**Hand-over after the visit: servo motor for a robot axis**

The customer makes drive units for industrial robot arms on its own lines, with its own tooling. It needs one axis motor with a holding brake and position feedback, 20,000 a year.

**Duty**
- 3 N m continuous at 4,500 rpm, 12 N m peak, in 40 °C air with no cooling flow.
- 400 N across the shaft's tip; 20,000 running hours.
- Rotor inertia with brake: 3 kg cm² at most.
- Unpowered cogging: below 0.1 N m peak to peak.
- Brake: holds 5 N m without power; released by 24 V ±10%.

**Room and mass**
- 270 mm behind the mounting face, 110 mm wide, 100 mm above the shaft axis. Only the cables and their plugs may reach past the sides.
- 9.5 kg at most.

**Arm side**
- IEC 60072 FF100 flange: pilot 80 j6, four 7 mm holes on a 100 mm circle. The M6 screws are tightened from behind the motor.
- Shaft end 19 k6 x 40, plain, with an M6 centre thread, for a clamped pinion.
- The flange closes a dry chamber in the arm. Everything outside it must meet IP64.

**Cabinet side**
- Inverter on a 600 V DC link, 25 A rms at peak.
- The position input supplies 7 V at 10 kHz and reads sine and cosine, absolute within one turn. The cabinet also reads winding temperature.
- M23 cable plugs, six contacts for power and twelve for signals. Cables leave to either side, which the fitter decides on site.

Service staff must be able to reset the feedback's zero with the motor on the arm.

**Design reasoning**

**Torque from a slim rotor**

Rated output is 3 N m x 471 rad/s = 1.41 kW. Inertia decides the rotor's shape. For a given torque, diameter squared times length stays about constant, so inertia rises with diameter squared. I take 38 mm over the magnets and a core 100.8 mm long. Magnets and core then give 1.3 kg cm², the shaft 0.4, the brake's turning parts 0.55 and the rest about 0.25: 2.5 in all. A shorter rotor of 48 mm would bring the first item to 1.3 x (48/38)² = 2.1 and the sum to 3.3, over the limit.

The rotor has six poles in four rows of 3 mm NdFeB tiles, glued to a laminated core. At 4,500 rpm one row of 53 g pulls its 0.5 mm glass bandage with 0.053 x 0.0175 x 471² / 2π = 33 N, or under 3 MPa over 25 mm of length. The bandage runs 0.75 mm clear of the 40.5 mm stator bore, and its end rings pass with 0.6 mm.

With 18 slots and six poles, cogging repeats every 20°. Straight magnets would give about 1 N m by my estimate, so each row is turned 5° from the last and the four spread over one slot pitch.

The winding is nine full-pitch coils of 30 turns, three in series a phase. I estimate 0.63 N m per ampere, so 3 N m takes 4.8 A and 12 N m takes 19 A. Twenty turns would need 29 A, more than the inverter gives. At rated speed the phase voltage is 0.63 x 471 / 3 = 99 V, or 242 V peak between lines, well inside 600 V. Copper loss at 3 N m is 3 x 4.8² x 0.5 ohm = 35 W with the winding cold.

**The stack is the body**

That heat has to leave without a fan. A cast housing round the stator would put a joint between iron and air and add a long bored casting. I let the painted stack be the outer wall: sheets 95 mm square, clamped between two end shields. A round flute in each corner lets a key reach the flange screws. At its tightest the wall is 4 mm from the screw's axis, enough for a 5 mm key; the screws themselves go in from the side.

Four M5 x 180 tie screws hold shields and stack together. At 4.5 N m each pulls about 4.5 / (0.2 x 0.005) = 4.5 kN, or 320 MPa on 14.2 mm² of thread, half the yield of class 8.8. Over 170 mm they stretch 0.23 mm, so a little settling of paint and sealant costs little preload. Two 1 mm rings without teeth at each end of the stack take the shields' centring spigots. A laser seam joins the sheets, and a spring pin at each end earths the stack to its shield and sets its angle.

**Keeping length errors out of the brake**

The brake needs a gap of only 0.3 mm. If the front bearing located the rotor, that gap would see the stack's length, which varies by 0.2 mm, and the growth of the 150 mm of shaft up to the brake, about 0.1 mm if it runs 60 K warmer than the body. So the rear bearing, a 6203, locates. It sits in the resolver housing between brake and resolver. A lock nut clamps its inner ring, a spacer, a shim and the brake hub against a shoulder of the shaft, and the shim sets the gap. The front 6204 floats on a 120 N wave spring, with 1 mm to its circlip.

The 400 N acts 58.5 mm ahead of the front bearing's middle. That bearing carries 400 x 243.9 / 185.4 = 526 N and the rear one 126 N. With the wave spring's 120 N along the shaft, its equivalent load is at most 0.56 x 526 + 2.2 x 120 = 560 N. With a rating of about 12.8 kN, the 6204's fatigue life is (12,800/560)³ million turns, about 44,000 h at 4,500 rpm. The 6203, with 126 N across and the spring's 120 N along the shaft, lasts longer. The shaft is quenched and tempered 42CrMo4. In the 19.5 mm grinding relief behind the front seat it sees 22.8 N m, or 31 MPa.

I choose a permanent-magnet brake, which closes when power goes. With an estimated hot pull of 600 N, less 60 N from its release spring, friction of 0.4 and a mean radius of 23.9 mm, it would hold 5.2 N m. Its hub reaches forward inside the rear coil end, which saves length. The spacer runs in the brake's iron pole and is stainless 304, so that it doesn't lead flux into the shaft.

The cabinet's 7 V, 10 kHz input calls for a brushless resolver. It sits last, under the cover. A sprung plate clamps its stator, and two windows show the notches by which it is turned to zero.

**Castings, sheets and small pieces**

Both shields, the resolver housing and the cover are die-cast in A380. At 20,000 a year the dies let me core thin walls, bosses and screw channels that would otherwise be solid. In return the castings need draft and 0.5 mm of stock on machined faces. The pilot is ground on a mandrel in the front bearing bore, true within 0.02 mm, because turning won't reliably hold j6 here.

The stator takes 281 sheets of 0.35 mm, 5.6 million a year, from a progressive die. Rotor sheets come from a compound die, so that bore and rim run true. Slot liners and wedges are extruded PPSU, cut to length. Tie screws are headed and thread-rolled; shaft and spacer are turned. Bearings, brake, resolver, magnets, connectors and seals are bought.

**Leads and sealing**

Fixed sockets would settle the cable's direction in the factory, and straight plugs would need their cable bend in the 53 mm between seat and height limit. I use M23 elbows that swivel 135° each way. Phase leads rise from the rear coil end straight into the power elbow. The brake's pair and the temperature sensor's pair pass the armature in a glass-epoxy duct and meet a keyed four-pin plug behind the bearing wall.

O-rings seal housing, cover and connector feet; anaerobic sealant closes the stack's ends and the tie screw heads. There is no lip seal on the shaft, since the arm's chamber is dry. The front bearing's own rubber seals are all there is.

**Assembly and service**

The front bearing goes into its shield, then the wound stator and rear shield are clamped on. The rotor is built with rear bearing, brake and resolver housing as one unit, so a feeler gauge can check the brake gap in the open. That unit enters from the rear on a guide, against the magnets' pull. Resolver stator, connectors and cover follow.

On the arm, two screws free the cover for zeroing. A new brake means drawing the whole rotor. This pulls the shaft out of the front bearing through its balls, so that bearing must be replaced too.

**Verdicts**

- 3 N m at 4,500 rpm: current and voltage suffice; winding temperature in still 40 °C air is to be worked out, with hot copper and the iron loss at 225 Hz, and tested.
- 12 N m: 19 A of the 25 A; torque constant to be tested.
- 400 N at the tip: met. The shaft's 31 MPa, tripled for the notch, is 93 of the steel's 500 or so in rotating bending.
- 20,000 h: met for bearing fatigue. Grease life is to be worked out from its maker's curves and tested, as I expect bearings near 105 °C; this is the weak spot of a closed motor.
- Inertia: met, 2.5 of 3 kg cm².
- Cogging: to be tested; estimate 0.01 N m.
- Brake, 5 N m: to be tested. So is release at 24 V ±10%, where I estimate 34 N of remaining pull against 60 N of spring. The 5.2 N m is only 4% over, on estimates; if it falls short, the magnet must be stronger, and the coil that cancels it too.
- Room: met, with 245 of 270 mm behind the flange over the cover's screw heads, 96 of 110 mm wide (104 mm with the elbows turned to opposite sides) and 89 of 100 mm above the axis.
- Mass: met, 8.2 of 9.5 kg.
- Flange, shaft end and screws tightened from behind: met, with pilot 80 j6, four 7 mm holes on 100 mm, and 19 k6 x 40 with M6.
- IP64 outside the flange: to be tested. The flange's joint with the arm has no seal in the model yet; it needs an O-ring or sealant. An oil-wet chamber would need a shaft seal that this motor lacks.
- M23 plugs: met, with six and twelve contacts. Feedback and temperature signals: open until the resolver is ordered with one pole pair, for an absolute angle, and the buyer says whether the cabinet reads a KTY84. Zeroing on the arm: met once the joint is free of load, as direct current in the winding then holds the rotor at its zero.
- Cables to either side: met. With both elbows forward, the signal plug would foul the power elbow, so the signal elbow has to be turned aside.
- 20,000 a year: the processes are tooled for it, but cycle times have yet to be worked out to show that the lines keep pace.

design.py (build123d, millimetres) builds the pieces and their assembly, and ends with product, the parts list, where each made piece names the folder of its shop programs. Its other words: bodies: what moves as one, the first standing still; joins: how the copies of a body hold; joints: a tree, each at 0 in the pose drawn; after: joints that move first; holds_by: the pair that keeps a setting, or hand, or load; stops: copies that meet at the end of a range; cables: drawn only; order: each copy with the way it comes from, and how far; show: about six seconds of the product at work; stands: false if it is held, hung or bolted down; mounted: what a wall, door or bench holds; bends: pressed aside as the other moves; part_of: the larger machine; in_place: wound, tied or threaded where it sits; carries: the load of its use; yearly: how many are made in a year; spec: the ratings, loads, sizes and flows of such a product; drives: what moves each axis; tolerances: datums, sizes and fits that matter, by piece. Part 1 of 3:

FILE: design.py
"""Axis motor of an industrial robot: six-pole synchronous servo with holding brake and resolver, 3 N m at 4,500 rpm.

The shaft points along +x and the flange face is x = 0. A piece on the axis is built along its own Z (the product's x),
with X across and Y up; most have Z = 0 at their front face.

The rear bearing locates the rotor, between brake and resolver, so that neither depends on the length of the stack;
the front bearing floats on a wave spring.
"""

import math
from functools import cache

from build123d import *


# ---- Body
AXIS_Z = 48
FRONT_L, REAR_L, HOUSING_L, COVER_L = 38, 60.5, 34, 9
SHEET, SHEETS, ROTOR_SHEETS = 0.35, 281, 288
END_SHEET, END_SHEETS = 1, 2  # plain rings at each end of the stack, stiff enough to be tumbled
STACK_L = SHEETS * SHEET + 2 * END_SHEETS * END_SHEET  # stacked under pressure to this length within 0.2; the count of sheets gives way
SEAM_W, SEAM_DEPTH = 3, 0.8  # groove in the stack's underside for its laser seam
X_STACK = -FRONT_L
X_REAR = X_STACK - STACK_L
X_HOUSING = X_REAR - REAR_L
X_COVER = X_HOUSING - HOUSING_L
STACK_W, FRONT_W, REAR_W, HOUSING_W, COVER_W = 95, 95, 95.4, 94.8, 94
FLUTE_DEPTH, FLUTE_R, EDGE_R = 17.5, 8, 2  # the flutes let a key reach the mounting screws
FRONT_FLUTE = (18, 6)  # depth, radius: room for M6 washers to ISO 7092
FLANGE_DRAFT, FRONT_DRAFT, REAR_DRAFT, HOUSING_DRAFT, COVER_DRAFT = 1.2, 0.9, 0.7, 0.9, 2
ROOM_DRAFT, DEEP_DRAFT, PIN_DRAFT, BOSS_DRAFT, SHUT_OFF = 2, 1.3, 2, 1, 3
STOCK, BORE_STOCK = 0.5, 0.35  # on the cast faces that are machined, and at the mouth of a cored bore
BREAK = 0.5  # lead-in chamfers
DIAGONALS = (45, 135, 225, 315)

# ---- Flange and front hub: IEC 60072 FF100, pilot 80 j6
FLANGE_W, FLANGE_T, FLANGE_CORNER, FLANGE_BLEND = 96, 10, 11, 1.2
BOLT_CIRCLE, BOLT_HOLE, BOLT_SINK = 100, 7, 9
PILOT_D, PILOT_H = 80, 3
RECESS_D, RECESS_DEPTH, RECESS_R, RECESS_DRAFT = 75.5, 8, 2.5, 4
HUB_D, HUB_FACE = 54, 1
FRONT_BEARING = (20, 47, 14)  # 6204: bore, outside, width
FRONT_BEARING_DEPTH = 11.5
FRONT_FLOAT = 1  # to the circlip; the lengths of frame and rotor use 0.6 of it at most
WAVE, WAVE_H, WAVES = (40.5, 46.5, 0.5), 2.4, 4  # inside, outside, strip; fitted height (4.3 free, 120 N)
X_FRONT_BEARING = -FRONT_BEARING_DEPTH - FRONT_BEARING[2]
X_CLIP = FRONT_FLOAT - FRONT_BEARING_DEPTH
FRONT_SEAT_DEPTH = WAVE_H - X_FRONT_BEARING
CLIP_GROOVE_D, CLIP_GROOVE_W, CLIP_T = 49.5, 1.85, 1.75  # DIN 472, 47 x 1.75
CLIP_TURN = -95
FRONT_FLOOR, HUB_END, HUB_END_D, HUB_END_R, HUB_HOLE = 11.5, 30.4, 52.4, 1.5, 41
TRENCH_R, TRENCH_FLOOR = 40, 4  # round the back of the recess
EAR_CORE_AT, EAR_CORE_D = (43.5, 32.8), 4.8
RIB_W, RIB_H = 3.5, 4

# ---- Rooms for the coil ends, and the spigots that centre the shields in the stack
ROOM_R, ROOM_W, ARM_W, ARM_R, CAST_R = 41.3, 87.4, 52, 3, 1
SPIGOT_D, SPIGOT_H, SPIGOT_PLAY, SPIGOT_ARC = 86, 1.8, 0.06, 11
PIN_AT, PIN_BOSS_D, PIN_HOLE_DEPTH = (43.5, -25.8), 6, 6.5  # a spring pin clocks each shield and earths the stack to it
SPRING_PIN_D, SPRING_PIN_L, SPRING_PIN_WALL, SPRING_PIN_CHAMFER, SPRING_PIN_SLOT = 2.5, 12, 0.5, 0.5, 0.3  # ISO 8752, as fitted

# ---- Screws: (out from the axis, to the side), repeated every quarter turn, the cover's every half turn
TIE_AT, TIE_D, TIE_L, TIE_HOLE = (42, 21), 5, 180, 5.5
TIE_HEAD_D, TIE_HEAD_H, TIE_KEY, TIE_SOCKET, TIE_SHANK_D, TIE_THREAD_L = 8.5, 5, 4, 2.75, 4.5, 20  # head to ISO 4762
TIE_POCKET = (13, 5.5, 7, 8)  # side wall, floor under the screw's axis, corner radius, length
TIE_BOSS_D, TIE_BOSS_DEPTH, TIE_THREAD, TIE_CHANNEL_R = 9, 22, 12, 3.9
TIE_SEAT_D, TIE_SEAT_DEPTH = 10.5, 0.3  # bare spot face under each head, which also earths the front shield
TIE_GRIP = REAR_L - TIE_POCKET[3] - TIE_SEAT_DEPTH
HOUSING_SCREW_AT, HOUSING_SCREW_L = (42, -25), 30
HOUSING_POCKET = (19.5, 5.3, 5, 12)
COVER_SCREW_AT, COVER_SCREW_L = (42, 23.5), 35
CHANNEL_D, HEAD_SEAT_T, COVER_CHANNEL_L, COVER_THREAD = 6.2, 5, 22, 7.5  # cored round the M4 screws, so that no corner is solid
COVER_POCKET = (18, 5.5, 4.8, 2)
M4_HOLE, M4_THREAD, M3_HOLE = 4.5, 9.5, 3.4
PITCH = {3: 0.5, 4: 0.7, 5: 0.8, 6: 1}
DRILL_POINT = 140

# ---- Rear shield, inside
REAR_ROOM_DEPTH, REAR_ROOF, CORNER_DEPTH, BAY = 55, 40.8, 47.5, (-21.5, 9.5)
REGISTER_D, REGISTER_H, REGISTER_PLAY = 76, 6, 0.04
SEAL_D, SEAL_CORD, SEAL_GROOVE_D, SEAL_GROOVE_W, SEAL_GROOVE_AT = 73, 1.5, 73.7, 2, 2
EARTH_R, EARTH_BOSS_D, EARTH_DEPTH, EARTH_SCREW_L, EARTH_THREAD = 38, 8, 31.5, 8, 7.5
LOCK_D, LOCK_T, LOCK_W = 7.6, 0.9, 1.5  # DIN 127 B, M4

# ---- Resolver housing and cover, inside
HOUSING_ROOM_R, HOUSING_FLOOR, TROUGH_R, WALL_T = 40, 3.5, 35.5, 6
NICHE_REACH, NICHE_SIDE, NICHE_WIDE_SIDE, NICHE_R, NICHE_BLEND = 41.5, 16, 25.5, 3.5, 6.5
REAR_BEARING = (17, 40, 12)  # 6203
REAR_BEARING_DEPTH = 3  # behind the brake's seat
BEARING_SHIM = (33, 39.8)  # between the brake's pilot and the outer ring, chosen to leave 0.05 of play at most
REAR_SEAT_DEPTH = REAR_BEARING_DEPTH + REAR_BEARING[2]
REAR_HUB_D, REAR_HUB_HOLE = 47, 32
RESOLVER_D, RESOLVER_L, RESOLVER_DEPTH, RESOLVER_PLAY = 36.8, 16, 15, 0.03  # size 15
CLAMP_CIRCLE, CLAMP_BOSS_D, CLAMP_EAR_D, CLAMP_T, CLAMP_HOLE, CLAMP_SCREW_L, CLAMP_THREAD = 47, 6.5, 9, 2, 31, 8, 7.5
RESOLVER_BACK = RESOLVER_DEPTH + RESOLVER_L
CLAMP_D, WINDOW_D, WINDOW_ARC, CLAMP_DRAW = 44, 38, 56, 0.3
CLAMP_FACE = RESOLVER_BACK - CLAMP_DRAW  # the bosses stand short, so that the four screws clamp the resolver
LEAD_HOLE, LEAD_HOLE_R, DUCT_ANGLE, BUSH_ANGLE, SOCKET_ANGLE = 5, 32, 80, 180, 270  # three holes in the bearing wall
BUSH_BORE, BUSH_OVER, DUCT_BORE, DUCT_L = 3, 1, 4, 33  # the duct leads four wires past the armature
SOCKET, SOCKET_FOOT, PLUG_NOSE, PLUG_GRIP = (14, 7, 8.5), 4, (7, 4.6, 6), 7  # long, wide, high
PEG_BARB, PEG_TIP, PEG_SLIT = 0.3, 2.5, 2.4
COVER_CROWN_R, COVER_EDGE_R = 450, 1.5  # its back is bowed from top to bottom
COVER_SPIGOT_D, COVER_SPIGOT_H, COVER_PLAY, COVER_ROOM_D, COVER_WALL = 80.8, 2, 0.1, 76, 4
COVER_REGISTER_DEPTH = 2.5  # deeper than the spigot is high, so that the cover seats on its sealing face alone
COVER_SEAL_OUT, FACE_GROOVE_DEPTH = 1.8, 1.15  # the seal's middle, outside the room; its groove squeezes it 23%
X_BRAKE = X_HOUSING + REGISTER_H
X_REAR_BEARING = X_BRAKE - REAR_BEARING_DEPTH
X_RESOLVER = X_HOUSING - RESOLVER_DEPTH

# ---- Stator: 18 slots, 6 poles, one layer, nine coils over three slots each
ACTIVE_L = SHEETS * SHEET
X_ACTIVE = X_STACK - END_SHEETS * END_SHEET
X_MID = X_STACK - STACK_L / 2
SLOTS, POLES, FIRST_SLOT = 18, 6, 30
SLOT_PITCH = 360 / SLOTS
COILS, COIL_SPAN = SLOTS // 2, 360 / POLES
STATOR_BORE, TOOTH_W, SLOT_MOUTH, SLOT_TOP, SLOT_FLOOR, SLOT_R, PUNCH_R = 40.5, 4.2, 2, 21.25, 36.5, 1.5, 0.25
SHEET_HOLE = 5.3
LINER_T, LINER_OVER, WEDGE_T, WEDGE_LAP = 0.5, 2.5, 0.6, 3.5  # the wedge is a cap whose legs lap the liner
COIL_STRAIGHT, COIL_FLARE, COIL_RISE, COIL_END_H, COIL_EDGE_R = 3, 7, 1.5, 9.5, 1.5
HEAD_R_IN, HEAD_R, HEAD_R_OUT, SEPARATOR_T = 27.8, 33.8, 39.4, 0.3  # the coil ends lie in two tiers, with phase paper between them
LEG_ARC, LEG_HEEL, CROSS_ARC = 9, 3.5, 8  # degrees: a leg toward its coil's middle, and away from it; the slant of a crossing
TAPE_T, TAPE_SKIRT, LINK_ROOM, LEAD_GAP = 0.5, 4, 2.4, (72, 34)  # the leads' gap in the rear tape: middle, arc
TIER_R = ((HEAD_R_IN + HEAD_R) / 2, (HEAD_R + HEAD_R_OUT) / 2)
HEAD_FOOT, HEAD_H = ACTIVE_L / 2 + COIL_STRAIGHT + COIL_FLARE, COIL_RISE + COIL_END_H
SENSOR_D, SENSOR_L, SENSOR_ANGLE = 2.4, 8, 48

# ---- Rotor
X_CORE, CORE_D, CORE_SEAT_D, CORE_TIGHT = -39.2, 32, 22, 0.04
CORE_L = ROTOR_SHEETS * SHEET
NUB_W, NUB_H = 1.7, 0.8  # they space the magnets
MAGNET_T, MAGNET_L, MAGNET_ARC, MAGNET_ROWS, GLUE = 3, 25, 52, 4, 0.03
ROW_SHEETS = ROTOR_SHEETS // MAGNET_ROWS
ROW_TURNS = [(row - (MAGNET_ROWS - 1) / 2) * SLOT_PITCH / MAGNET_ROWS for row in range(MAGNET_ROWS)]  # stepped over one slot pitch, which cancels the cogging
ROTOR_D = CORE_D + 2 * MAGNET_T
BANDAGE_T = 0.5
PLATE_L, PLATE_RIM, PLATE_STEP, PLATE_WEB, COLLAR_D, PLATE_RECESS_D = 7, 1.5, 1, 4, 36, 32
KNURL_D, PLATE_BORE = 22.15, 22.2  # over the core seat's knurl, 0.05 less at most; the end plates slide over it
RING_D, RING_L, RING_LIP, RING_HOLE, RING_PLAY = 39.3, 5.5, 1, 33, 0.05

# ---- Shaft: end 19 k6 x 40 to DIN 748, centre hole DIN 332 D M6
END_D, END_L, END_CHAMFER = 19, 40, 1
OVERSIZE = 0.01  # the shaft end and the bearing seats are ground this much over size
RELIEF_W, RELIEF_DEPTH = 2, 0.25
CENTRE_THREAD, CENTRE_THREAD_L, CENTRE_DRILL_L, CENTRE_BORE, CENTRE_BORE_L, CENTRE_CONE = 6, 16, 21, 6.4, 5, 9.6
SHOULDER_D = 26
X_SHOULDER = X_CORE + PLATE_WEB
BRAKE_SEAT_D = 18
KEY, KEY_DEPTH, HUB_KEY_DEPTH = (14, 6, 6), 3.5, 2.8  # DIN 6885 A: long, wide, high; depths in shaft and hub
GAP_SHIM, SHIM_T = (17.05, 24), 0.5  # DIN 988, chosen to set the brake's gap within 0.05
SPACER_BORE, SPACER_D, SPACER_LEAD = 17.05, 22, 0.3  # the 6203 asks for a shoulder of 21.2
NUT_D, NUT_FACE_D, NUT_T, NUT_SLOT, NUT_PITCH = 28, 24, 5, (2, 4), 1  # KM 3 to DIN 981, M17 x 1
TAIL_D, TAIL_L, TAIL_CENTRE_D = 12, 17, 4

# ---- Permanent-magnet brake, from its seat forward
BRAKE_D, BRAKE_L, BRAKE_FLANGE_T, BRAKE_MAGNET_T, BRAKE_CIRCLE, BRAKE_EAR_D, BRAKE_PILOT_H = 56, 25, 4, 3, 65, 8, 2.5
BRAKE_BORE, INNER_POLE_D, POLE_WALL, BRAKE_MAGNET_BORE = 24, 33, 3, 43
INNER_FACE, POLE_DISC_T, POLE_RELIEF = (40, 45), 4, 0.5  # the armature bears on this narrow ring and on the outer pole's wall
POLE_GAP = 0.5  # between the poles, behind the coil: it takes the magnet's flux while the brake is open
ARMATURE_T, ARMATURE_HOLE, BRAKE_STROKE, LEAF_T, LEAF_D, LEAF_HOLE = 4.3, 30, 0.3, 0.5, 50, 36
HUB_FLANGE_T, BRAKE_HUB_D, BRAKE_HUB_L, HUB_NOSE, RIVET_D, RIVET_HEAD = 3.5, 29, 17, 2, 3, (5, 1.2)
BRAKE_SCREW_L = 10
X_ARMATURE = X_BRAKE + BRAKE_L
X_BRAKE_HUB = X_ARMATURE + ARMATURE_T + BRAKE_STROKE + LEAF_T
X_CORE_SEAT_END = X_BRAKE_HUB + BRAKE_HUB_L  # the nut clamps bearing, spacer, shim and hub against this shoulder
X_GAP_SHIM = X_BRAKE_HUB - HUB_NOSE - SHIM_T
SPACER_L = X_GAP_SHIM - X_REAR_BEARING

# ---- Resolver
RESOLVER_BORE, RESOLVER_GAP, RESOLVER_HUB_BORE, TOLERANCE_RING_L = 21, 0.3, 13.5, 12
RESOLVER_CORES, RESOLVER_COIL_T = ((1, 3), (8, 4)), 4  # iron: (from its front face, length)
RESOLVER_NOTCHES, RESOLVER_NOTCH = 8, (2, 1.5)  # wide, deep: one always lies in each window of the clamp

# ---- Connectors: M23 x 1, swivelling; sizes from the middle of the foot's underside
POWER_AT, SIGNAL_AT = (-157, 9.3, 47), (-219.5, -14, 46.6)  # x, y, seat above the axis
PAD_W, PAD_R, WIRE_HOLE = 29, 3.5, 20
FOOT_W, FOOT_R, FOOT_T, FOOT_H, FOOT_SCREWS, FOOT_SCOOP_R, FOOT_SCREW_L = 28, 2, 4.5, 10.5, 22, 3.3, 8
FOOT_THREAD, FOOT_DRILL_DEPTH, WIRE_HOLE_DEPTH = 4.3, 5.1, 9  # the threads are blind, as they lie outside the seal
FOOT_SEAL_D, FOOT_GROOVE = 22, (21.5, 25.7, FACE_GROOVE_DEPTH)  # groove: inside, outside, depth
COLLAR_H, FOOT_COLLAR_D, FOOT_NOTCH = 12, 25, (11, 2)
NECK_D, NECK_L, ELBOW_BORE, SWIVEL_SEAL_D, SWIVEL_CORD, SNAP_WIRE, SWIVEL, STOP_ARC = 21.5, 8, 18, 19.5, 1, 0.8, 135, 20
ELBOW_D, BARREL_H, BARREL_L, MITRE_DROP = 26.4, 27, 22.3, 3
RIDGE_W, RIDGE_FRONT, RIDGE_REAR, RIDGE_CROWN, TAIL_X, SPINE_W = 10.5, 13.4, 15.2, 0.6, 10.3, 8.5
NOSE_D, NOSE_L, NOSE_BORE = 23, 18, 20
INSERT_X, INSERT_L, CONTACT_X, CONTACT_L = 14, 14, 11, 25
POWER_PINS = [(5.5, angle) for angle in range(30, 360, 60)]  # radius, angle
SIGNAL_PINS = [(6.2, angle) for angle in range(10, 360, 40)] + [(2.2, angle) for angle in (30, 150, 270)]
POWER_PIN_D, SIGNAL_PIN_D = 2, 1
CAP_X, CAP_L, CAP_D, CAP_RIM_D, CAP_RIM_L = 22.8, 20.2, 25.4, 28.4, 4.4
CAP_NOTCHES, CAP_NOTCH_PITCH, CAP_NOTCH_D, CAP_DIMPLE_D = 6, 11, 1.4, 15
CAP_BOW = (10.3, 3.4, 110)  # radius, width, arc

# ---- Sleeves that guard the leads in the swivels: (behind the swivel's axis, thick, wide)
POWER_SLEEVE, SIGNAL_SLEEVE, SLEEVE_T, SLEEVE_L, SLEEVE_DOWN = (4.8, 4.8, 12.2), (3.9, 2.3, 13.7), 0.4, 8, 4.6

# ---- Labels, left blank
LABEL_T = 0.1
RATING_LABEL, RATING_X = (28, 39.5), -54.3
DOT_D, DOT_X = 20.5, -23.7
WARNING_LABEL, WARNING_AT = (29.5, 26.5), (-168.8, -4.4)


def tan(degrees):
    return math.tan(math.radians(degrees))


def polar(radius, degrees):
    return radius * math.cos(math.radians(degrees)), radius * math.sin(math.radians(degrees))


def pinwheel(point, count=4):
    """A point and its images at even steps round the axis."""
    return [polar(math.hypot(*point), math.degrees(math.atan2(point[1], point[0])) + k * 360 / count) for k in range(count)]


def diagonal(circle):
    return [polar(circle / 2, angle) for angle in DIAGONALS]


def level(z):
    return Plane.XY.offset(z)


def tap_drill(size):
    return round(size - PITCH[size], 1)


def drill_depth(size, thread):
    """Full-diameter depth under a blind thread."""
    return thread + 3 * PITCH[size]


def point_length(diameter):
    return diameter / 2 / tan(DRILL_POINT / 2)


TIE_HOLES, HOUSING_HOLES, COVER_HOLES = pinwheel(TIE_AT), pinwheel(HOUSING_SCREW_AT), pinwheel(COVER_SCREW_AT, 2)
FLANGE_CORNERS = [p for pair in zip(*(pinwheel((FLANGE_W / 2, side * (FLANGE_W / 2 - FLANGE_CORNER))) for side in (-1, 1))) for p in pair]
LEAD_HOLES = DUCT_AT, BUSH_AT, SOCKET_AT = [polar(LEAD_HOLE_R, angle) for angle in (DUCT_ANGLE, BUSH_ANGLE, SOCKET_ANGLE)]
FOOT_HOLES = pinwheel((FOOT_SCREWS / 2, FOOT_SCREWS / 2))


# ======== Sketches and cutters that several pieces share

def half_section(points, rounds=()):
    """The half section (radius, Z) of a round piece; rounds: (corner's number, radius)."""
    with BuildSketch(Plane.XZ) as section:
        with BuildLine():
            Polyline(*points, close=True)
        make_face()
        for corner, radius in rounds:
            fillet(section.vertices().sort_by_distance((*points[corner], 0))[0], radius)
    return section.sketch


def ring_section(inside, outside, z0, z1):
    return half_section([(inside / 2, z0), (outside / 2, z0), (outside / 2, z1), (inside / 2, z1)])


def drafted(sketch, start, end, angle):
    """The sketch at Z = start, drawn to Z = end with draft; a negative angle widens it on the way."""
    with BuildPart() as prisms:
        for face in sketch.faces():
            with BuildPart() as prism:
                extrude(level(start) * face, amount=end - start, dir=(0, 0, 1))
                draft(prism.faces() - prism.faces().filter_by(Plane.XY), level(start), angle if end > start else -angle)
    return prisms.part


def on_circle(sketch, radius):
    """The corners where other outlines meet a circle about the axis."""
    return [v for v in sketch.vertices() if abs(math.hypot(v.X, v.Y) - radius) < 0.01 and min(abs(v.X), abs(v.Y)) > 1]


def from_behind(points, z):
    return [Location((x, y, z), (180, 0, 0)) for x, y in points]


def body_outline(width, flute_depth=FLUTE_DEPTH, flute_r=FLUTE_R):
    """The square with a round flute in each corner."""
    with BuildSketch() as outline:
        Rectangle(width, width)
        with GridLocations(width, width, 2, 2):
            RectangleRounded(2 * flute_depth, 2 * flute_depth, flute_r, mode=Mode.SUBTRACT)
        fillet([v for v in outline.vertices() if max(abs(v.X), abs(v.Y)) > width / 2 - BREAK], EDGE_R)
    return outline.sketch


def flange_outline():
    with BuildSketch() as outline:
        Polygon(*FLANGE_CORNERS, align=None)
    return outline.sketch


def room_outline(roof=ROOM_W / 2):
    """A round room, opened into the four arms of the body; it ends above at roof."""
    with BuildSketch() as room:
        Circle(ROOM_R)
        RectangleRounded(ROOM_W, ARM_W, ARM_R)
        with Locations((0, roof)):
            RectangleRounded(ARM_W, ROOM_W / 2 + roof, ARM_R, align=(Align.CENTER, Align.MAX))
            Rectangle(ARM_W, ARM_W, align=(Align.CENTER, Align.MIN), mode=Mode.SUBTRACT)
        fillet(on_circle(room, ROOM_R), ARM_R)
    return room.sketch


def resolver_room(grow=0):
    """A round room, opened into the arms between the screws and under the signal connector. Grown, it is the way of the cover's seal."""
    with BuildSketch() as room:
        Circle(HOUSING_ROOM_R)
        RectangleRounded(2 * NICHE_REACH, 2 * NICHE_SIDE, NICHE_R)
        with PolarLocations(0, 2):
            with Locations((NICHE_SIDE, 0)):
                RectangleRounded(NICHE_SIDE + NICHE_WIDE_SIDE, HOUSING_ROOM_R, NICHE_R, align=(Align.MAX, Align.MIN))
        offset(amount=NICHE_BLEND)
        offset(amount=grow - NICHE_BLEND)
    return room.sketch


def corner_bosses(screw, diameter, count=4):
    """Bosses round screws or pins, filled out into the corners of the room's arms."""
    with BuildSketch() as bosses:
        with PolarLocations(0, count):
            with Locations((screw[0] + diameter / 2, screw[1] + math.copysign(diameter / 2, screw[1]))):
                RectangleRounded(2 * diameter, 2 * diameter, diameter / 2)
    return bosses.sketch


def spigot_arcs():
    with BuildSketch() as arcs:
        Circle(SPIGOT_D / 2 + STOCK)
        Circle(ROOM_R + 0.2, mode=Mode.SUBTRACT)
        with BuildSketch(mode=Mode.INTERSECT):
            for turn in DIAGONALS:
                Polygon((0, 0), polar(SPIGOT_D, turn - SPIGOT_ARC / 2), polar(SPIGOT_D, turn + SPIGOT_ARC / 2), align=None)
    return arcs.sketch


def cast_spigot(diameter, height):
    """Half section of a full spigot with its stock, on the cast face at Z = STOCK."""
    r, top = diameter / 2 + STOCK, height + STOCK
    return half_section([(0, 0), (r + 2, 0), (r + 2, STOCK), (r + 0.1, STOCK), (r + 0.1 - height * tan(RECESS_DRAFT), top), (0, top)], [(3, CAST_R)])


def core_pin(diameter, depth, tip=0.8, angle=PIN_DRAFT):
    """Cutter for a cored hole that runs down from Z = 0."""
    with BuildPart() as pin:
        revolve(half_section([(0, 0), (diameter / 2, 0), (diameter / 2 - depth * tan(angle), -depth), (0, -depth)], [(2, tip)] if tip else ()), Axis.Z)
    return pin.part


def screw_pockets(screw, pocket, count=4):
    """The floors of the pockets that take the screw heads; each opens to a side and to a flute."""
    side, under, radius, _ = pocket
    with BuildSketch() as floors:
        with PolarLocations(0, count):
            with Locations((screw[0] - under + FLUTE_DEPTH, math.copysign(side + FLUTE_DEPTH, screw[1]))):
                RectangleRounded(2 * FLUTE_DEPTH, 2 * FLUTE_DEPTH, radius)
    return floors.sketch


def tapped_hole(size, thread, depth=None):
    """Cutter for a blind tapped hole that runs down from Z = 0; the thread is drawn at its major diameter."""
    core, depth = tap_drill(size) / 2, depth or drill_depth(size, thread)
    with BuildPart() as hole:
        revolve(half_section([(0, 0), (size / 2, 0), (size / 2, -thread), (core, -thread), (core, -depth), (0, -depth - point_length(2 * core))]), Axis.Z)
    return hole.part


def pin_hole():
    """Cutter for a spring pin's drilled hole, which runs down from Z = 0."""
    with BuildPart() as hole:
        revolve(half_section([(0, 0), (SPRING_PIN_D / 2, 0), (SPRING_PIN_D / 2, -PIN_HOLE_DEPTH), (0, -PIN_HOLE_DEPTH - point_length(SPRING_PIN_D))]), Axis.Z)
    return hole.part


def seat_plane(place, front):
    """The connector's seat on a casting whose front face is at x = front: its x runs across, its z points up."""
    x, y, height = place
    return Plane((y, height, x - front), x_dir=(1, 0, 0), z_dir=(0, 1, 0))


def connector_seat(place, front):
    """Cutter for a connector's milled seat, wire hole and four tapped holes."""
    seat = seat_plane(place, front)
    with BuildPart() as cutter:
        with BuildSketch(seat):
            RectangleRounded(PAD_W, PAD_W, PAD_R)
        extrude(amount=2 * STOCK)
        with BuildSketch(seat):
            Circle(WIRE_HOLE / 2)
        extrude(amount=-WIRE_HOLE_DEPTH)
        with Locations(seat):
            with Locations(*FOOT_HOLES):
                add(tapped_hole(3, FOOT_THREAD, FOOT_DRILL_DEPTH))
    return cutter.part


# ======== Die castings: each as cast, and then as machined

@cache
def front_shield_casting():
    outer, inner, end = RECESS_D / 2, HUB_D / 2, -FRONT_L - STOCK
    shrunk = 2 * (-end - FRONT_FLOOR) * tan(ROOM_DRAFT) + 0.2
    with BuildPart() as casting:
        add(drafted(flange_outline(), STOCK, -FLANGE_T, FLANGE_DRAFT))
        fillet(casting.faces().sort_by(Axis.Z)[0].edges(), FLANGE_BLEND)
        add(drafted(body_outline(FRONT_W, *FRONT_FLUTE), FLANGE_BLEND - FLANGE_T, end, FRONT_DRAFT))
        revolve(cast_spigot(PILOT_D, PILOT_H), Axis.Z)
        # Front recess round the bearing hub
        revolve(half_section([(0, PILOT_H + STOCK), (outer, PILOT_H + STOCK), (outer - (PILOT_H + STOCK + RECESS_DEPTH) * tan(RECESS_DRAFT), -RECESS_DEPTH),
                              (inner + RECESS_DEPTH * tan(RECESS_DRAFT), -RECESS_DEPTH), (inner, STOCK - HUB_FACE), (0, STOCK - HUB_FACE)],
                             [(2, RECESS_R), (3, RECESS_R)]), Axis.Z, mode=Mode.SUBTRACT)
        # Room for the front coil ends, round the hub, its ribs and the bosses of the tie screws
        with BuildPart(mode=Mode.SUBTRACT) as room:
            add(drafted(room_outline(), end, -FRONT_FLOOR, ROOM_DRAFT))
            with BuildSketch(mode=Mode.PRIVATE) as trenches:
                with PolarLocations(0, 2, angular_range=180):
                    RectangleRounded(ROOM_W - shrunk, ARM_W - shrunk, ARM_R)
                Circle(TRENCH_R, mode=Mode.SUBTRACT)
                fillet(on_circle(trenches, TRENCH_R), CAST_R)
            add(drafted(trenches.sketch, -FRONT_FLOOR, -TRENCH_FLOOR, ROOM_DRAFT))
            fillet(room.edges().group_by(Axis.Z)[-1], 0.6)
            root = HUB_END_D / 2 + (HUB_END - FRONT_FLOOR) * tan(ROOM_DRAFT)
            revolve(half_section([(0, 0), (root + 3, 0), (root + 3, -FRONT_FLOOR), (root, -FRONT_FLOOR), (HUB_END_D / 2, -HUB_END), (0, -HUB_END)], [(3, 1.5), (4, HUB_END_R)]), Axis.Z, mode=Mode.SUBTRACT)
            with BuildSketch(mode=Mode.PRIVATE) as ribs:
                with PolarLocations((root + ROOM_R) / 2, 4, start_angle=DIAGONALS[0]):
                    Rectangle(ROOM_R - root + 4, RIB_W)
            add(drafted(ribs.sketch, -FRONT_FLOOR - RIB_H, -FRONT_FLOOR, -RECESS_DRAFT), mode=Mode.SUBTRACT)
            add(drafted(corner_bosses(TIE_AT, TIE_BOSS_D), -TIE_BOSS_DEPTH, 0, -BOSS_DRAFT), mode=Mode.SUBTRACT)
            add(drafted(corner_bosses(PIN_AT, PIN_BOSS_D, 1), end, 0, -BOSS_DRAFT), mode=Mode.SUBTRACT)
        add(drafted(spigot_arcs(), end, end - SPIGOT_H, RECESS_DRAFT))
        with Locations(*from_behind(TIE_HOLES, end)):  # channels and cored leads for the tie screws
            add(core_pin(TIE_HOLE + 1.2, -end - TIE_BOSS_DEPTH, 0), mode=Mode.SUBTRACT)
        with Locations(*from_behind(TIE_HOLES, -TIE_BOSS_DEPTH)):
            add(core_pin(tap_drill(TIE_D) - 0.2, drill_depth(TIE_D, TIE_THREAD)), mode=Mode.SUBTRACT)
        with Locations(*from_behind([p for side in (-1, 1) for p in pinwheel((EAR_CORE_AT[0], side * EAR_CORE_AT[1]))], -FLANGE_T)):  # cores in the backs of the ears
            add(core_pin(EAR_CORE_D, FLANGE_T - TRENCH_FLOOR), mode=Mode.SUBTRACT)
        # Cored bearing bore and mounting holes
        bore, floor = FRONT_BEARING[1] / 2 - BORE_STOCK, -FRONT_SEAT_DEPTH + STOCK
        revolve(half_section([(0, 0), (bore, 0), (bore + floor * tan(DEEP_DRAFT), floor), (HUB_HOLE / 2 - STOCK, floor), (HUB_HOLE / 2 - STOCK - 0.2, -HUB_END), (0, -HUB_END)],
                             [(2, CAST_R)]), Axis.Z, mode=Mode.SUBTRACT)
        with Locations(*from_behind(diagonal(BOLT_CIRCLE), -FLANGE_T)):
            add(core_pin(BOLT_HOLE - STOCK, FLANGE_T + STOCK, 0), mode=Mode.SUBTRACT)
    return casting.part


def spigot_cut(face, way):
    """Half section of what is turned off a shield's joint face at Z = face; its spigot stands toward way."""
    r, top = (SPIGOT_D - SPIGOT_PLAY) / 2, face + way * SPIGOT_H
    return half_section([(FLANGE_W, face), (r, face), (r, top - way * 0.3), (r - 0.3, top), (ROOM_R - 2, top), (ROOM_R - 2, top + way * 2), (FLANGE_W, top + way * 2)])


def make_front_shield():
    pilot, bore, clip = PILOT_D / 2, FRONT_BEARING[1] / 2, X_CLIP + CLIP_T - CLIP_GROOVE_W
    with BuildPart() as shield:
        add(front_shield_casting())
        revolve(half_section([(FLANGE_W, 0), (pilot, 0), (pilot, PILOT_H - BREAK), (pilot - BREAK, PILOT_H), (0, PILOT_H), (0, PILOT_H + 2), (FLANGE_W, PILOT_H + 2)]), Axis.Z, mode=Mode.SUBTRACT)
        revolve(half_section([(0, 0), (HUB_D / 2 + 2, 0), (HUB_D / 2 + 2, -HUB_FACE), (bore + BREAK, -HUB_FACE), (bore, -HUB_FACE - BREAK),
                              (bore, clip + CLIP_GROOVE_W), (CLIP_GROOVE_D / 2, clip + CLIP_GROOVE_W), (CLIP_GROOVE_D / 2, clip), (bore, clip),
                              (bore, -FRONT_SEAT_DEPTH), (HUB_HOLE / 2, -FRONT_SEAT_DEPTH), (HUB_HOLE / 2, -HUB_END), (0, -HUB_END)]), Axis.Z, mode=Mode.SUBTRACT)
        revolve(spigot_cut(-FRONT_L, -1), Axis.Z, mode=Mode.SUBTRACT)
        chamfer(shield.faces().filter_by(Plane.XY).filter_by_position(Axis.Z, -0.01, 0.01)[0].outer_wire().edges(), BREAK)
        with Locations(*diagonal(BOLT_CIRCLE)):
            CounterSinkHole(BOLT_HOLE / 2, BOLT_SINK / 2, FLANGE_T, counter_sink_angle=90)
        with Locations(*from_behind(TIE_HOLES, -TIE_BOSS_DEPTH)):
            add(tapped_hole(TIE_D, TIE_THREAD), mode=Mode.SUBTRACT)
        with Locations(*from_behind([PIN_AT], -FRONT_L)):
            add(pin_hole(), mode=Mode.SUBTRACT)
    return shield.part


def register_core():
    """The rear shield's bore as cast."""
    return Location((0, 0, -REAR_L - STOCK), (180, 0, 0)) * core_pin(REGISTER_D - 2 * BORE_STOCK, REAR_L + STOCK - CORNER_DEPTH, 0, SHUT_OFF)


@cache
def rear_shield_casting():
    end, pocket_floor = -REAR_L - STOCK, -REAR_L + TIE_POCKET[3]
    with BuildPart() as casting:
        add(drafted(body_outline(REAR_W), STOCK, end, REAR_DRAFT))
        # Room for the rear coil ends and the brake; it reaches deeper between the corners, which bear the screws
        with BuildPart(mode=Mode.SUBTRACT) as room:
            add(drafted(room_outline(roof=REAR_ROOF), STOCK, -CORNER_DEPTH, DEEP_DRAFT))
            fillet(room.faces().sort_by(Axis.Z)[0].edges(), CAST_R)
            with BuildSketch(mode=Mode.PRIVATE) as bays:
                for turn in range(0, 360, 90):
                    reach = (REAR_ROOF if turn == 90 else ROOM_W / 2) - 2.2
                    with Locations(Rot(0, 0, turn) * Pos(reach, BAY[0])):
                        RectangleRounded(12, BAY[1] - BAY[0], 2, align=(Align.MAX, Align.MIN))
            add(drafted(bays.sketch, -CORNER_DEPTH, -REAR_ROOM_DEPTH, RECESS_DRAFT))
            fillet(room.edges().group_by(Axis.Z)[0], CAST_R)
            with BuildSketch(mode=Mode.PRIVATE) as rib:  # for the earth screw
                with Locations((EARTH_R + EARTH_BOSS_D / 2, 0)):
                    SlotOverall(2 * EARTH_BOSS_D, EARTH_BOSS_D)
            add(drafted(rib.sketch, -EARTH_DEPTH, end, -BOSS_DRAFT), mode=Mode.SUBTRACT)
            add(drafted(corner_bosses(PIN_AT, PIN_BOSS_D, 1), STOCK, end, -BOSS_DRAFT), mode=Mode.SUBTRACT)
        with Locations(*[(x, y, STOCK) for x, y in TIE_HOLES]):  # channels for the tie screws
            Cone(TIE_CHANNEL_R - (CORNER_DEPTH + STOCK) * tan(DEEP_DRAFT), TIE_CHANNEL_R, CORNER_DEPTH + STOCK, align=(Align.CENTER, Align.CENTER, Align.MAX), mode=Mode.SUBTRACT)
        add(register_core(), mode=Mode.SUBTRACT)
        with Locations(*from_behind(HOUSING_HOLES, end)):
            add(core_pin(tap_drill(4) - 0.2, M4_THREAD - 1), mode=Mode.SUBTRACT)
        add(drafted(spigot_arcs(), STOCK, STOCK + SPIGOT_H, RECESS_DRAFT))
        add(drafted(screw_pockets(TIE_AT, TIE_POCKET), pocket_floor, end, -PIN_DRAFT), mode=Mode.SUBTRACT)
    return casting.part


def make_rear_shield():
    bore = REGISTER_D / 2
    with BuildPart() as shield:
        add(rear_shield_casting())
        revolve(spigot_cut(0, 1), Axis.Z, mode=Mode.SUBTRACT)
        revolve(half_section([(0, -REAR_L - 2), (FLANGE_W, -REAR_L - 2), (FLANGE_W, -REAR_L), (bore + BREAK, -REAR_L), (bore, -REAR_L + 3 * BREAK),
                              (bore, -REAR_L + REGISTER_H + 2), (0, -REAR_L + REGISTER_H + 2)]), Axis.Z, mode=Mode.SUBTRACT)
        with Locations(*TIE_HOLES):
            Hole(TIE_HOLE / 2, TIE_GRIP)
        with Locations(*from_behind(TIE_HOLES, -TIE_GRIP)):
            Cylinder(TIE_SEAT_D / 2, 2 * TIE_SEAT_DEPTH, align=(Align.CENTER, Align.CENTER, Align.MIN), mode=Mode.SUBTRACT)
        with Locations(PIN_AT):
            add(pin_hole(), mode=Mode.SUBTRACT)
        with Locations(*from_behind(HOUSING_HOLES, -REAR_L)):
            add(tapped_hole(4, M4_THREAD), mode=Mode.SUBTRACT)
        with Locations((EARTH_R, 0, -EARTH_DEPTH)):
            add(tapped_hole(4, EARTH_THREAD), mode=Mode.SUBTRACT)
        add(connector_seat(POWER_AT, X_REAR), mode=Mode.SUBTRACT)
    return shield.part


@cache
def resolver_housing_casting():
    end, pocket_floor, trough = -HOUSING_L - STOCK, -HOUSING_L + HOUSING_POCKET[3], REGISTER_H - WALL_T
    with BuildPart() as casting:
        add(drafted(body_outline(HOUSING_W), STOCK, end, HOUSING_DRAFT))
        revolve(cast_spigot(REGISTER_D, REGISTER_H), Axis.Z)
        # Room for the resolver and its leads
        with BuildPart(mode=Mode.SUBTRACT) as room:
            add(drafted(resolver_room(), end, -HOUSING_FLOOR, DEEP_DRAFT))
            fillet(room.faces().sort_by(Axis.Z)[-1].edges(), CAST_R)
            revolve(half_section([(0, -HOUSING_FLOOR), (TROUGH_R + 0.3, -HOUSING_FLOOR), (TROUGH_R, trough), (0, trough)], [(2, CAST_R)]), Axis.Z)
        with BuildSketch(mode=Mode.PRIVATE) as hub:  # bearing hub with the bosses of the resolver's clamp
            Circle(REAR_HUB_D / 2)
            with Locations(*diagonal(CLAMP_CIRCLE)):
                Circle(CLAMP_BOSS_D / 2)
            fillet(on_circle(hub, REAR_HUB_D / 2), 2)
        add(drafted(hub.sketch, -CLAMP_FACE - STOCK, trough, -BOSS_DRAFT))
        fillet(casting.faces().filter_by(Plane.XY).filter_by_position(Axis.Z, trough - 0.1, trough + 0.1)[0].inner_wires()[0].edges(), CAST_R)
        with Locations(*from_behind(COVER_HOLES, end)):  # channels and cored leads for the cover screws
            add(core_pin(CHANNEL_D, COVER_CHANNEL_L + STOCK, 0), mode=Mode.SUBTRACT)
        with Locations(*from_behind(COVER_HOLES, COVER_CHANNEL_L - HOUSING_L)):
            add(core_pin(tap_drill(4) - 0.2, COVER_THREAD), mode=Mode.SUBTRACT)
        with Locations(*[(x, y, STOCK) for x, y in HOUSING_HOLES]):  # channels for the housing screws
            add(core_pin(CHANNEL_D, STOCK - pocket_floor - HEAD_SEAT_T), mode=Mode.SUBTRACT)
        front, floor, seat, hole = REGISTER_H + STOCK, REGISTER_H - REAR_SEAT_DEPTH + STOCK, -RESOLVER_DEPTH - STOCK, REAR_HUB_HOLE / 2 - STOCK
        bearing, resolver = REAR_BEARING[1] / 2 - BORE_STOCK, RESOLVER_D / 2 - BORE_STOCK
        revolve(half_section([(0, front), (bearing, front), (bearing - (front - floor) * tan(DEEP_DRAFT + 0.2), floor), (hole + 0.15, floor), (hole, (floor + seat) / 2), (hole + 0.15, seat),
                              (resolver - RESOLVER_L * tan(DEEP_DRAFT + 0.2), seat), (resolver, -CLAMP_FACE - STOCK), (0, -CLAMP_FACE - STOCK)],
                             [(2, CAST_R), (6, CAST_R)]), Axis.Z, mode=Mode.SUBTRACT)
        add(drafted(screw_pockets(HOUSING_SCREW_AT, HOUSING_POCKET), pocket_floor, end, -PIN_DRAFT), mode=Mode.SUBTRACT)
    return casting.part


def make_resolver_housing():
    register, bearing, resolver = (REGISTER_D - REGISTER_PLAY) / 2, REAR_BEARING[1] / 2, (RESOLVER_D + RESOLVER_PLAY) / 2
    floor, mouth = REGISTER_H - REAR_SEAT_DEPTH, COVER_SPIGOT_D / 2
    with BuildPart() as housing:
        add(resolver_housing_casting())
        revolve(half_section([(FLANGE_W, 0), (register, 0), (register, SEAL_GROOVE_AT), (SEAL_GROOVE_D / 2, SEAL_GROOVE_AT), (SEAL_GROOVE_D / 2, SEAL_GROOVE_AT + SEAL_GROOVE_W),
                              (register, SEAL_GROOVE_AT + SEAL_GROOVE_W), (register, REGISTER_H - BREAK), (register - BREAK, REGISTER_H), (bearing + BREAK, REGISTER_H),
                              (bearing, REGISTER_H - BREAK), (bearing, floor), (REAR_HUB_HOLE / 2, floor), (REAR_HUB_HOLE / 2, -RESOLVER_DEPTH), (resolver, -RESOLVER_DEPTH),
                              (resolver, -CLAMP_FACE + BREAK), (resolver + BREAK, -CLAMP_FACE), (TROUGH_R, -CLAMP_FACE), (TROUGH_R, -HOUSING_L + COVER_REGISTER_DEPTH),
                              (mouth, -HOUSING_L + COVER_REGISTER_DEPTH), (mouth, -HOUSING_L + 0.3), (mouth + 0.3, -HOUSING_L), (FLANGE_W, -HOUSING_L), (FLANGE_W, -HOUSING_L - 2),
                              (0, -HOUSING_L - 2), (0, REGISTER_H + 2), (FLANGE_W, REGISTER_H + 2)]), Axis.Z, mode=Mode.SUBTRACT)
        with Locations(*HOUSING_HOLES):
            Hole(M4_HOLE / 2, HOUSING_L - HOUSING_POCKET[3])
        with Locations(level(REGISTER_H)):
            with Locations(*diagonal(BRAKE_CIRCLE)):
                Hole(3 / 2, WALL_T)
            with Locations(*LEAD_HOLES):
                Hole(LEAD_HOLE / 2, WALL_T + 2)
        with Locations(*from_behind(diagonal(CLAMP_CIRCLE), -CLAMP_FACE)):
            add(tapped_hole(3, CLAMP_THREAD), mode=Mode.SUBTRACT)
        with Locations(*from_behind(COVER_HOLES, COVER_CHANNEL_L - HOUSING_L)):
            add(tapped_hole(4, COVER_THREAD), mode=Mode.SUBTRACT)
        add(connector_seat(SIGNAL_AT, X_HOUSING), mode=Mode.SUBTRACT)
    return housing.part


@cache
def cover_casting():
    top, floor = COVER_SPIGOT_H + STOCK, -COVER_L + COVER_WALL
    with BuildPart() as casting:
        add(drafted(body_outline(COVER_W), STOCK, -COVER_L - STOCK, COVER_DRAFT))
        with Locations((0, 0, COVER_CROWN_R - COVER_L)):
            Cylinder(COVER_CROWN_R, FLANGE_W, rotation=(0, 90, 0), mode=Mode.INTERSECT)
        fillet(casting.faces().sort_by(Axis.Z)[0].edges(), COVER_EDGE_R)
        revolve(cast_spigot(COVER_SPIGOT_D, COVER_SPIGOT_H), Axis.Z)
        revolve(half_section([(0, top), (COVER_ROOM_D / 2, top), (COVER_ROOM_D / 2 - (top - floor) * tan(RECESS_DRAFT), floor), (0, floor)], [(2, 1.5)]), Axis.Z, mode=Mode.SUBTRACT)
        add(drafted(screw_pockets(COVER_SCREW_AT, COVER_POCKET, 2), COVER_POCKET[3] - COVER_L, -COVER_L, -2 * RECESS_DRAFT), mode=Mode.SUBTRACT)
    return casting.part


def make_cover():
    r = (COVER_SPIGOT_D - COVER_PLAY) / 2
    with BuildPart() as cover:
        add(cover_casting())
        revolve(half_section([(FLANGE_W, 0), (r, 0), (r, COVER_SPIGOT_H - 0.3), (r - 0.3, COVER_SPIGOT_H), (0, COVER_SPIGOT_H), (0, COVER_SPIGOT_H + 2), (FLANGE_W, COVER_SPIGOT_H + 2)]), Axis.Z, mode=Mode.SUBTRACT)
        with Locations(*COVER_HOLES):
            Hole(M4_HOLE / 2, COVER_L)
        with BuildSketch():  # groove for the seal
            add(resolver_room(COVER_SEAL_OUT + SEAL_GROOVE_W / 2))
            add(resolver_room(COVER_SEAL_OUT - SEAL_GROOVE_W / 2), mode=Mode.SUBTRACT)
        extrude(amount=-FACE_GROOVE_DEPTH, mode=Mode.SUBTRACT)
    return cover.part


# ======== Stator: 0.63 N m an ampere, 0.5 ohm a phase

def slot_half_width(radius, inset=0):
    """Between teeth with parallel sides."""
    return radius * tan(SLOT_PITCH / 2) - (TOOTH_W / 2 + inset) / math.cos(math.radians(SLOT_PITCH / 2))


def slot_section(top, inset=0):
    """The slot that lies along +X, from the radius top to its floor, less inset on floor and sides."""
    floor = SLOT_FLOOR - inset
    with BuildSketch() as slot:
        Polygon(*[(r, side * slot_half_width(r, inset)) for r, side in ((top, -1), (floor, -1), (floor, 1), (top, 1))], align=None)
        fillet(slot.vertices().group_by(Axis.X)[-1], SLOT_R - inset)
    return slot.sketch


SEAM_CORNERS = [(side * (SEAM_W / 2 - depth), depth - STACK_W / 2) for side, depth in ((-1, 0), (-1, SEAM_DEPTH), (1, SEAM_DEPTH), (1, 0))]


def sheet_outline():
    """What all the stack's sheets share: rim, weld groove, and the holes of tie screws and pins."""
    with BuildSketch() as outline:
        add(body_outline(STACK_W))
        Polygon(*SEAM_CORNERS[::-1], align=None, mode=Mode.SUBTRACT)
        with Locations(*TIE_HOLES):
            Circle(SHEET_HOLE / 2, mode=Mode.SUBTRACT)
        with Locations(PIN_AT):
            Circle(SPRING_PIN_D / 2, mode=Mode.SUBTRACT)
    return outline.sketch

def make_stator_lamination():  # M270-35A with bonding varnish
    with BuildPart() as sheet:
        with BuildSketch():
            add(sheet_outline())
            Circle(STATOR_BORE / 2, mode=Mode.SUBTRACT)
            with PolarLocations(0, SLOTS, start_angle=FIRST_SLOT):
                add(slot_section(SLOT_TOP), mode=Mode.SUBTRACT)
                Rectangle(SLOT_TOP + 1, SLOT_MOUTH, align=(Align.MIN, Align.CENTER), mode=Mode.SUBTRACT)
        extrude(amount=SHEET)
    return sheet.part


def make_end_lamination():  # its bore takes a shield's spigot
    with BuildPart() as sheet:
        with BuildSketch():
            add(sheet_outline())
            Circle(SPIGOT_D / 2, mode=Mode.SUBTRACT)
        extrude(amount=END_SHEET)
    return sheet.part


def make_slot_liner():
    with BuildPart() as liner:
        with BuildSketch():
            add(slot_section(SLOT_TOP))
            add(slot_section(SLOT_TOP - 1, LINER_T), mode=Mode.SUBTRACT)
        extrude(amount=ACTIVE_L / 2 + LINER_OVER, both=True)
    return liner.part


def across_slot(*places):
    """The corners of a section that is symmetric in its slot; places: (radius, inset from the tooth)."""
    return [(r, -slot_half_width(r, inset)) for r, inset in places] + [(r, slot_half_width(r, inset)) for r, inset in places[::-1]]


WEDGE_CORNERS = across_slot((SLOT_TOP, LINER_T), (SLOT_TOP + WEDGE_LAP, LINER_T), (SLOT_TOP + WEDGE_LAP, 2 * LINER_T), (SLOT_TOP + WEDGE_T, 2 * LINER_T))


def make_slot_wedge():
    with BuildPart() as wedge:
        with BuildSketch():
            Polygon(*WEDGE_CORNERS, align=None)
        extrude(amount=ACTIVE_L / 2 + LINER_OVER, both=True)
    return wedge.part


def head_plan(corners):
    """An outline in a winding head. Corners are (radius, angle); two of one radius are joined by an arc about the axis."""
    with BuildSketch() as plan:
        with BuildLine():
            for (r0, a0), (r1, a1) in zip(corners, corners[1:] + corners[:1]):
                if r0 == r1:
                    ThreePointArc(polar(r0, a0), polar(r0, (a0 + a1) / 2), polar(r1, a1))
                else:
                    Line(polar(r0, a0), polar(r1, a1))
        make_face()
    return plan.sketch


# A coil's end starts in the inner tier and crosses to the outer one halfway, so that the nine ends lie like shingles.
COIL_PITCH = 360 / COILS
TIER_IN, TIER_OUT = HEAD_R - SEPARATOR_T / 2, HEAD_R + SEPARATOR_T / 2
CROSS_GAP = math.degrees(SEPARATOR_T * math.sqrt(2) / HEAD_R)
FIRST_HEEL = [(TIER_IN, -LEG_HEEL), (HEAD_R_IN, -LEG_HEEL - CROSS_ARC)]
SECOND_HEEL = [(TIER_OUT, COIL_SPAN + LEG_HEEL), (HEAD_R_OUT, COIL_SPAN + LEG_HEEL + CROSS_ARC)]
INNER_CROSSING = [(HEAD_R_IN, COIL_PITCH - LEG_HEEL - CROSS_ARC - CROSS_GAP), (TIER_OUT, COIL_PITCH - LEG_HEEL - CROSS_GAP / 2)]
OUTER_CROSSING = [(HEAD_R_OUT, COIL_SPAN - COIL_PITCH + LEG_HEEL + CROSS_ARC + CROSS_GAP), (TIER_IN, COIL_SPAN - COIL_PITCH + LEG_HEEL + CROSS_GAP / 2)]


def make_coil():  # 30 mm2 of copper in a bundle of 50 mm2 or more
    straight = ACTIVE_L / 2 + COIL_STRAIGHT
    legs = {0: [*FIRST_HEEL, (HEAD_R_IN, LEG_ARC), (TIER_IN, LEG_ARC)], COIL_SPAN: [*SECOND_HEEL, (HEAD_R_OUT, COIL_SPAN - LEG_ARC), (TIER_OUT, COIL_SPAN - LEG_ARC)]}
    with BuildSketch() as side:
        add(slot_section(SLOT_TOP + WEDGE_T, LINER_T))
        Polygon(*WEDGE_CORNERS, align=None, mode=Mode.SUBTRACT)
    with BuildSketch() as root:
        Polygon(*across_slot((SLOT_TOP + WEDGE_T, LINER_T), (SLOT_FLOOR - LINER_T, LINER_T)), align=None)
    with BuildPart() as coil:
        extrude(level(HEAD_FOOT + COIL_RISE) * head_plan(FIRST_HEEL + INNER_CROSSING + SECOND_HEEL + OUTER_CROSSING), amount=COIL_END_H, dir=(0, 0, 1))
        fillet(coil.faces().sort_by(Axis.Z)[-1].edges(), COIL_EDGE_R)
        for angle, corners in legs.items():
            leg = level(HEAD_FOOT) * head_plan(corners).face()
            extrude(leg, amount=COIL_RISE, dir=(0, 0, 1))
            loft([Rot(0, 0, angle) * Pos(0, 0, straight) * root.face(), leg], ruled=True)
            extrude(Rot(0, 0, angle) * side.face(), amount=straight, dir=(0, 0, 1))
        mirror(about=Plane.XY)
    return coil.part


def make_phase_separator():  # paper that the forming of the head presses into this step; it reaches past the crossing below
    next_heel, heel_before = [(r, a + COIL_PITCH) for r, a in FIRST_HEEL], [(r, a + COIL_PITCH) for r, a in OUTER_CROSSING]
    with BuildPart() as paper:
        extrude(head_plan(INNER_CROSSING + SECOND_HEEL + heel_before + next_heel), amount=HEAD_H, dir=(0, 0, 1))
    return paper.part


def make_head_tape(room):
    top, skirt = HEAD_H + room, HEAD_R_IN - TAPE_SKIRT * (HEAD_R_IN - SLOT_TOP) / COIL_FLARE
    inside = [(skirt, -TAPE_SKIRT), (HEAD_R_IN, 0), (HEAD_R_IN, top), (HEAD_R_OUT, top), (HEAD_R_OUT, -TAPE_SKIRT)]
    outside = [(HEAD_R_OUT + TAPE_T, -TAPE_SKIRT), (HEAD_R_OUT + TAPE_T, top + TAPE_T), (HEAD_R_IN - TAPE_T, top + TAPE_T), (HEAD_R_IN - TAPE_T, TAPE_T / 2), (skirt - 1.4 * TAPE_T, -TAPE_SKIRT)]
    with BuildPart() as tape:
        revolve(half_section(inside + outside, [(6, TAPE_T), (7, TAPE_T)]), Axis.Z)
        if room:  # the rear tape also holds links and sensor down, and lets the leads out at the top
            middle, arc = 180 - LEAD_GAP[0], LEAD_GAP[1]
            gap = [(r, middle + way * arc / 2) for r, way in ((HEAD_R_IN + 1, -1), (ROOM_R, -1), (ROOM_R, 1), (HEAD_R_IN + 1, 1))]
            extrude(level(HEAD_H - TAPE_T) * head_plan(gap), amount=2 * room, dir=(0, 0, 1), mode=Mode.SUBTRACT)
    return tape.part


def make_spring_pin_pin():
    with BuildPart() as pin:
        with Locations((0, 0, -SPRING_PIN_L / 2)):
            Cylinder(SPRING_PIN_D / 2, SPRING_PIN_L)
            chamfer(pin.edges().filter_by(GeomType.CIRCLE), SPRING_PIN_CHAMFER, 0.5 * SPRING_PIN_WALL)
            Cylinder(SPRING_PIN_D / 2 - SPRING_PIN_WALL, SPRING_PIN_L, mode=Mode.SUBTRACT)
        with Locations((0, -SPRING_PIN_D / 2, -SPRING_PIN_L / 2)):
            Box(SPRING_PIN_SLOT, SPRING_PIN_D, SPRING_PIN_L, mode=Mode.SUBTRACT)
    return pin.part


def make_temperature_sensor():
    with BuildPart() as bead:
        Cylinder(SENSOR_D / 2, SENSOR_L, rotation=(90, 0, 0))
        fillet(bead.edges().filter_by(GeomType.CIRCLE), 0.8)
    return bead.part


# ======== Rotor

X_BRAKE_SEAT_END = X_BRAKE_HUB - HUB_NOSE / 2
X_KEY = (X_CORE_SEAT_END - RELIEF_W + X_BRAKE_SEAT_END) / 2
X_NUT = X_REAR_BEARING - REAR_BEARING[2]
X_TAIL = X_RESOLVER - TAIL_L
KEY_FLOOR = BRAKE_SEAT_D / 2 - KEY_DEPTH
NUT_RELIEF = (REAR_BEARING[0] - 1.5 * NUT_PITCH, X_NUT - RELIEF_W / 2)  # diameter, rear edge


def make_shaft():  # Z = 0 in the plane of the flange face
    end, front, brake, rear = ((d + OVERSIZE) / 2 for d in (END_D, FRONT_BEARING[0], BRAKE_SEAT_D, REAR_BEARING[0]))
    shoulder, core, thread, tail = (d / 2 for d in (SHOULDER_D, CORE_SEAT_D, REAR_BEARING[0], TAIL_D))
    with BuildPart() as shaft:
        revolve(half_section([
            (0, END_L), (end - END_CHAMFER, END_L), (end, END_L - END_CHAMFER), (end, 0), (front - 0.3, 0), (front, -0.3),
            # behind the front bearing
            (front, X_FRONT_BEARING), (shoulder - BREAK, X_FRONT_BEARING), (shoulder, X_FRONT_BEARING - BREAK), (shoulder, X_SHOULDER), (core, X_SHOULDER),
            (core, X_CORE_SEAT_END + BREAK), (core - BREAK, X_CORE_SEAT_END), (brake, X_CORE_SEAT_END), (brake, X_BRAKE_SEAT_END + BREAK), (rear, X_BRAKE_SEAT_END),
            (rear, X_NUT), (thread, X_NUT), (thread, X_RESOLVER + BREAK), (thread - BREAK, X_RESOLVER), (tail, X_RESOLVER),
            (tail, X_TAIL + BREAK), (tail - BREAK, X_TAIL), (0, X_TAIL)]), Axis.Z)
        for seat, z0 in ((END_D, 0), (FRONT_BEARING[0], X_FRONT_BEARING), (BRAKE_SEAT_D, X_CORE_SEAT_END - RELIEF_W), (REAR_BEARING[0], X_BRAKE_SEAT_END - RELIEF_W)):  # run-outs for the wheel
            revolve(ring_section(seat - 2 * RELIEF_DEPTH, seat + 1, z0, z0 + RELIEF_W), Axis.Z, mode=Mode.SUBTRACT)
        revolve(ring_section(NUT_RELIEF[0], SHOULDER_D, NUT_RELIEF[1], NUT_RELIEF[1] + RELIEF_W), Axis.Z, mode=Mode.SUBTRACT)
        with BuildSketch(Plane((0, KEY_FLOOR, X_KEY), x_dir=(0, 0, 1), z_dir=(0, 1, 0))):  # keyway for the brake's hub
            SlotOverall(*KEY[:2])
        extrude(amount=KEY[2], mode=Mode.SUBTRACT)
        with Locations((0, 0, END_L)):
            add(tapped_hole(CENTRE_THREAD, CENTRE_THREAD_L, CENTRE_DRILL_L), mode=Mode.SUBTRACT)
        revolve(half_section([(0, END_L), (CENTRE_CONE / 2, END_L), (CENTRE_BORE / 2, END_L - (CENTRE_CONE - CENTRE_BORE) / 2 / tan(30)), (CENTRE_BORE / 2, END_L - CENTRE_BORE_L),
                              (0, END_L - CENTRE_BORE_L - point_length(CENTRE_BORE))]), Axis.Z, mode=Mode.SUBTRACT)
        revolve(half_section([(0, X_TAIL), (TAIL_CENTRE_D / 2, X_TAIL), (0, X_TAIL + TAIL_CENTRE_D / 2 / tan(30))]), Axis.Z, mode=Mode.SUBTRACT)
    return shaft.part


def make_key():  # DIN 6885 A
    with BuildPart() as key:
        with BuildSketch():
            SlotOverall(*KEY[:2])
        extrude(amount=KEY[2])
        chamfer(key.edges().filter_by(Plane.XY), 0.3)
    return key.part


def make_spacer():  # from the bearing's inner ring to the shim on the brake's hub
    with BuildPart() as spacer:
        revolve(ring_section(SPACER_BORE, SPACER_D, 0, SPACER_L), Axis.Z)
        chamfer(spacer.edges().filter_by(GeomType.CIRCLE).group_by(SortBy.RADIUS)[0], SPACER_LEAD)
    return spacer.part


def make_lock_nut():  # Z = 0 on the bearing
    bore, face, rim = REAR_BEARING[0] / 2, NUT_FACE_D / 2, NUT_D / 2
    with BuildPart() as nut:
        revolve(half_section([(bore, 0), (face, 0), (rim, (rim - face) * tan(30)), (rim, NUT_T), (bore, NUT_T)]), Axis.Z)
        with PolarLocations(rim, 4):
            Box(2 * NUT_SLOT[0] - 0.2, NUT_SLOT[1], 2 * NUT_T, mode=Mode.SUBTRACT)
    return nut.part


def make_rotor_lamination():
    with BuildPart() as sheet:
        with BuildSketch() as flat:
            Circle(CORE_D / 2)
            with PolarLocations(CORE_D / 2, POLES, start_angle=180 / POLES):
                Rectangle(2 * NUB_H, NUB_W)
            fillet([v for v in flat.vertices() if abs(v.Y) > 0.01], PUNCH_R)
            Circle((CORE_SEAT_D - CORE_TIGHT) / 2, mode=Mode.SUBTRACT)
        extrude(amount=SHEET)
    return sheet.part


def make_magnet():
    with BuildPart() as tile:
        with BuildSketch():
            Circle(ROTOR_D / 2)
            Circle(CORE_D / 2 + GLUE, mode=Mode.SUBTRACT)
            Polygon((0, 0), polar(ROTOR_D, -MAGNET_ARC / 2), polar(ROTOR_D, MAGNET_ARC / 2), align=None, mode=Mode.INTERSECT)
        extrude(amount=MAGNET_L)
    return tile.part
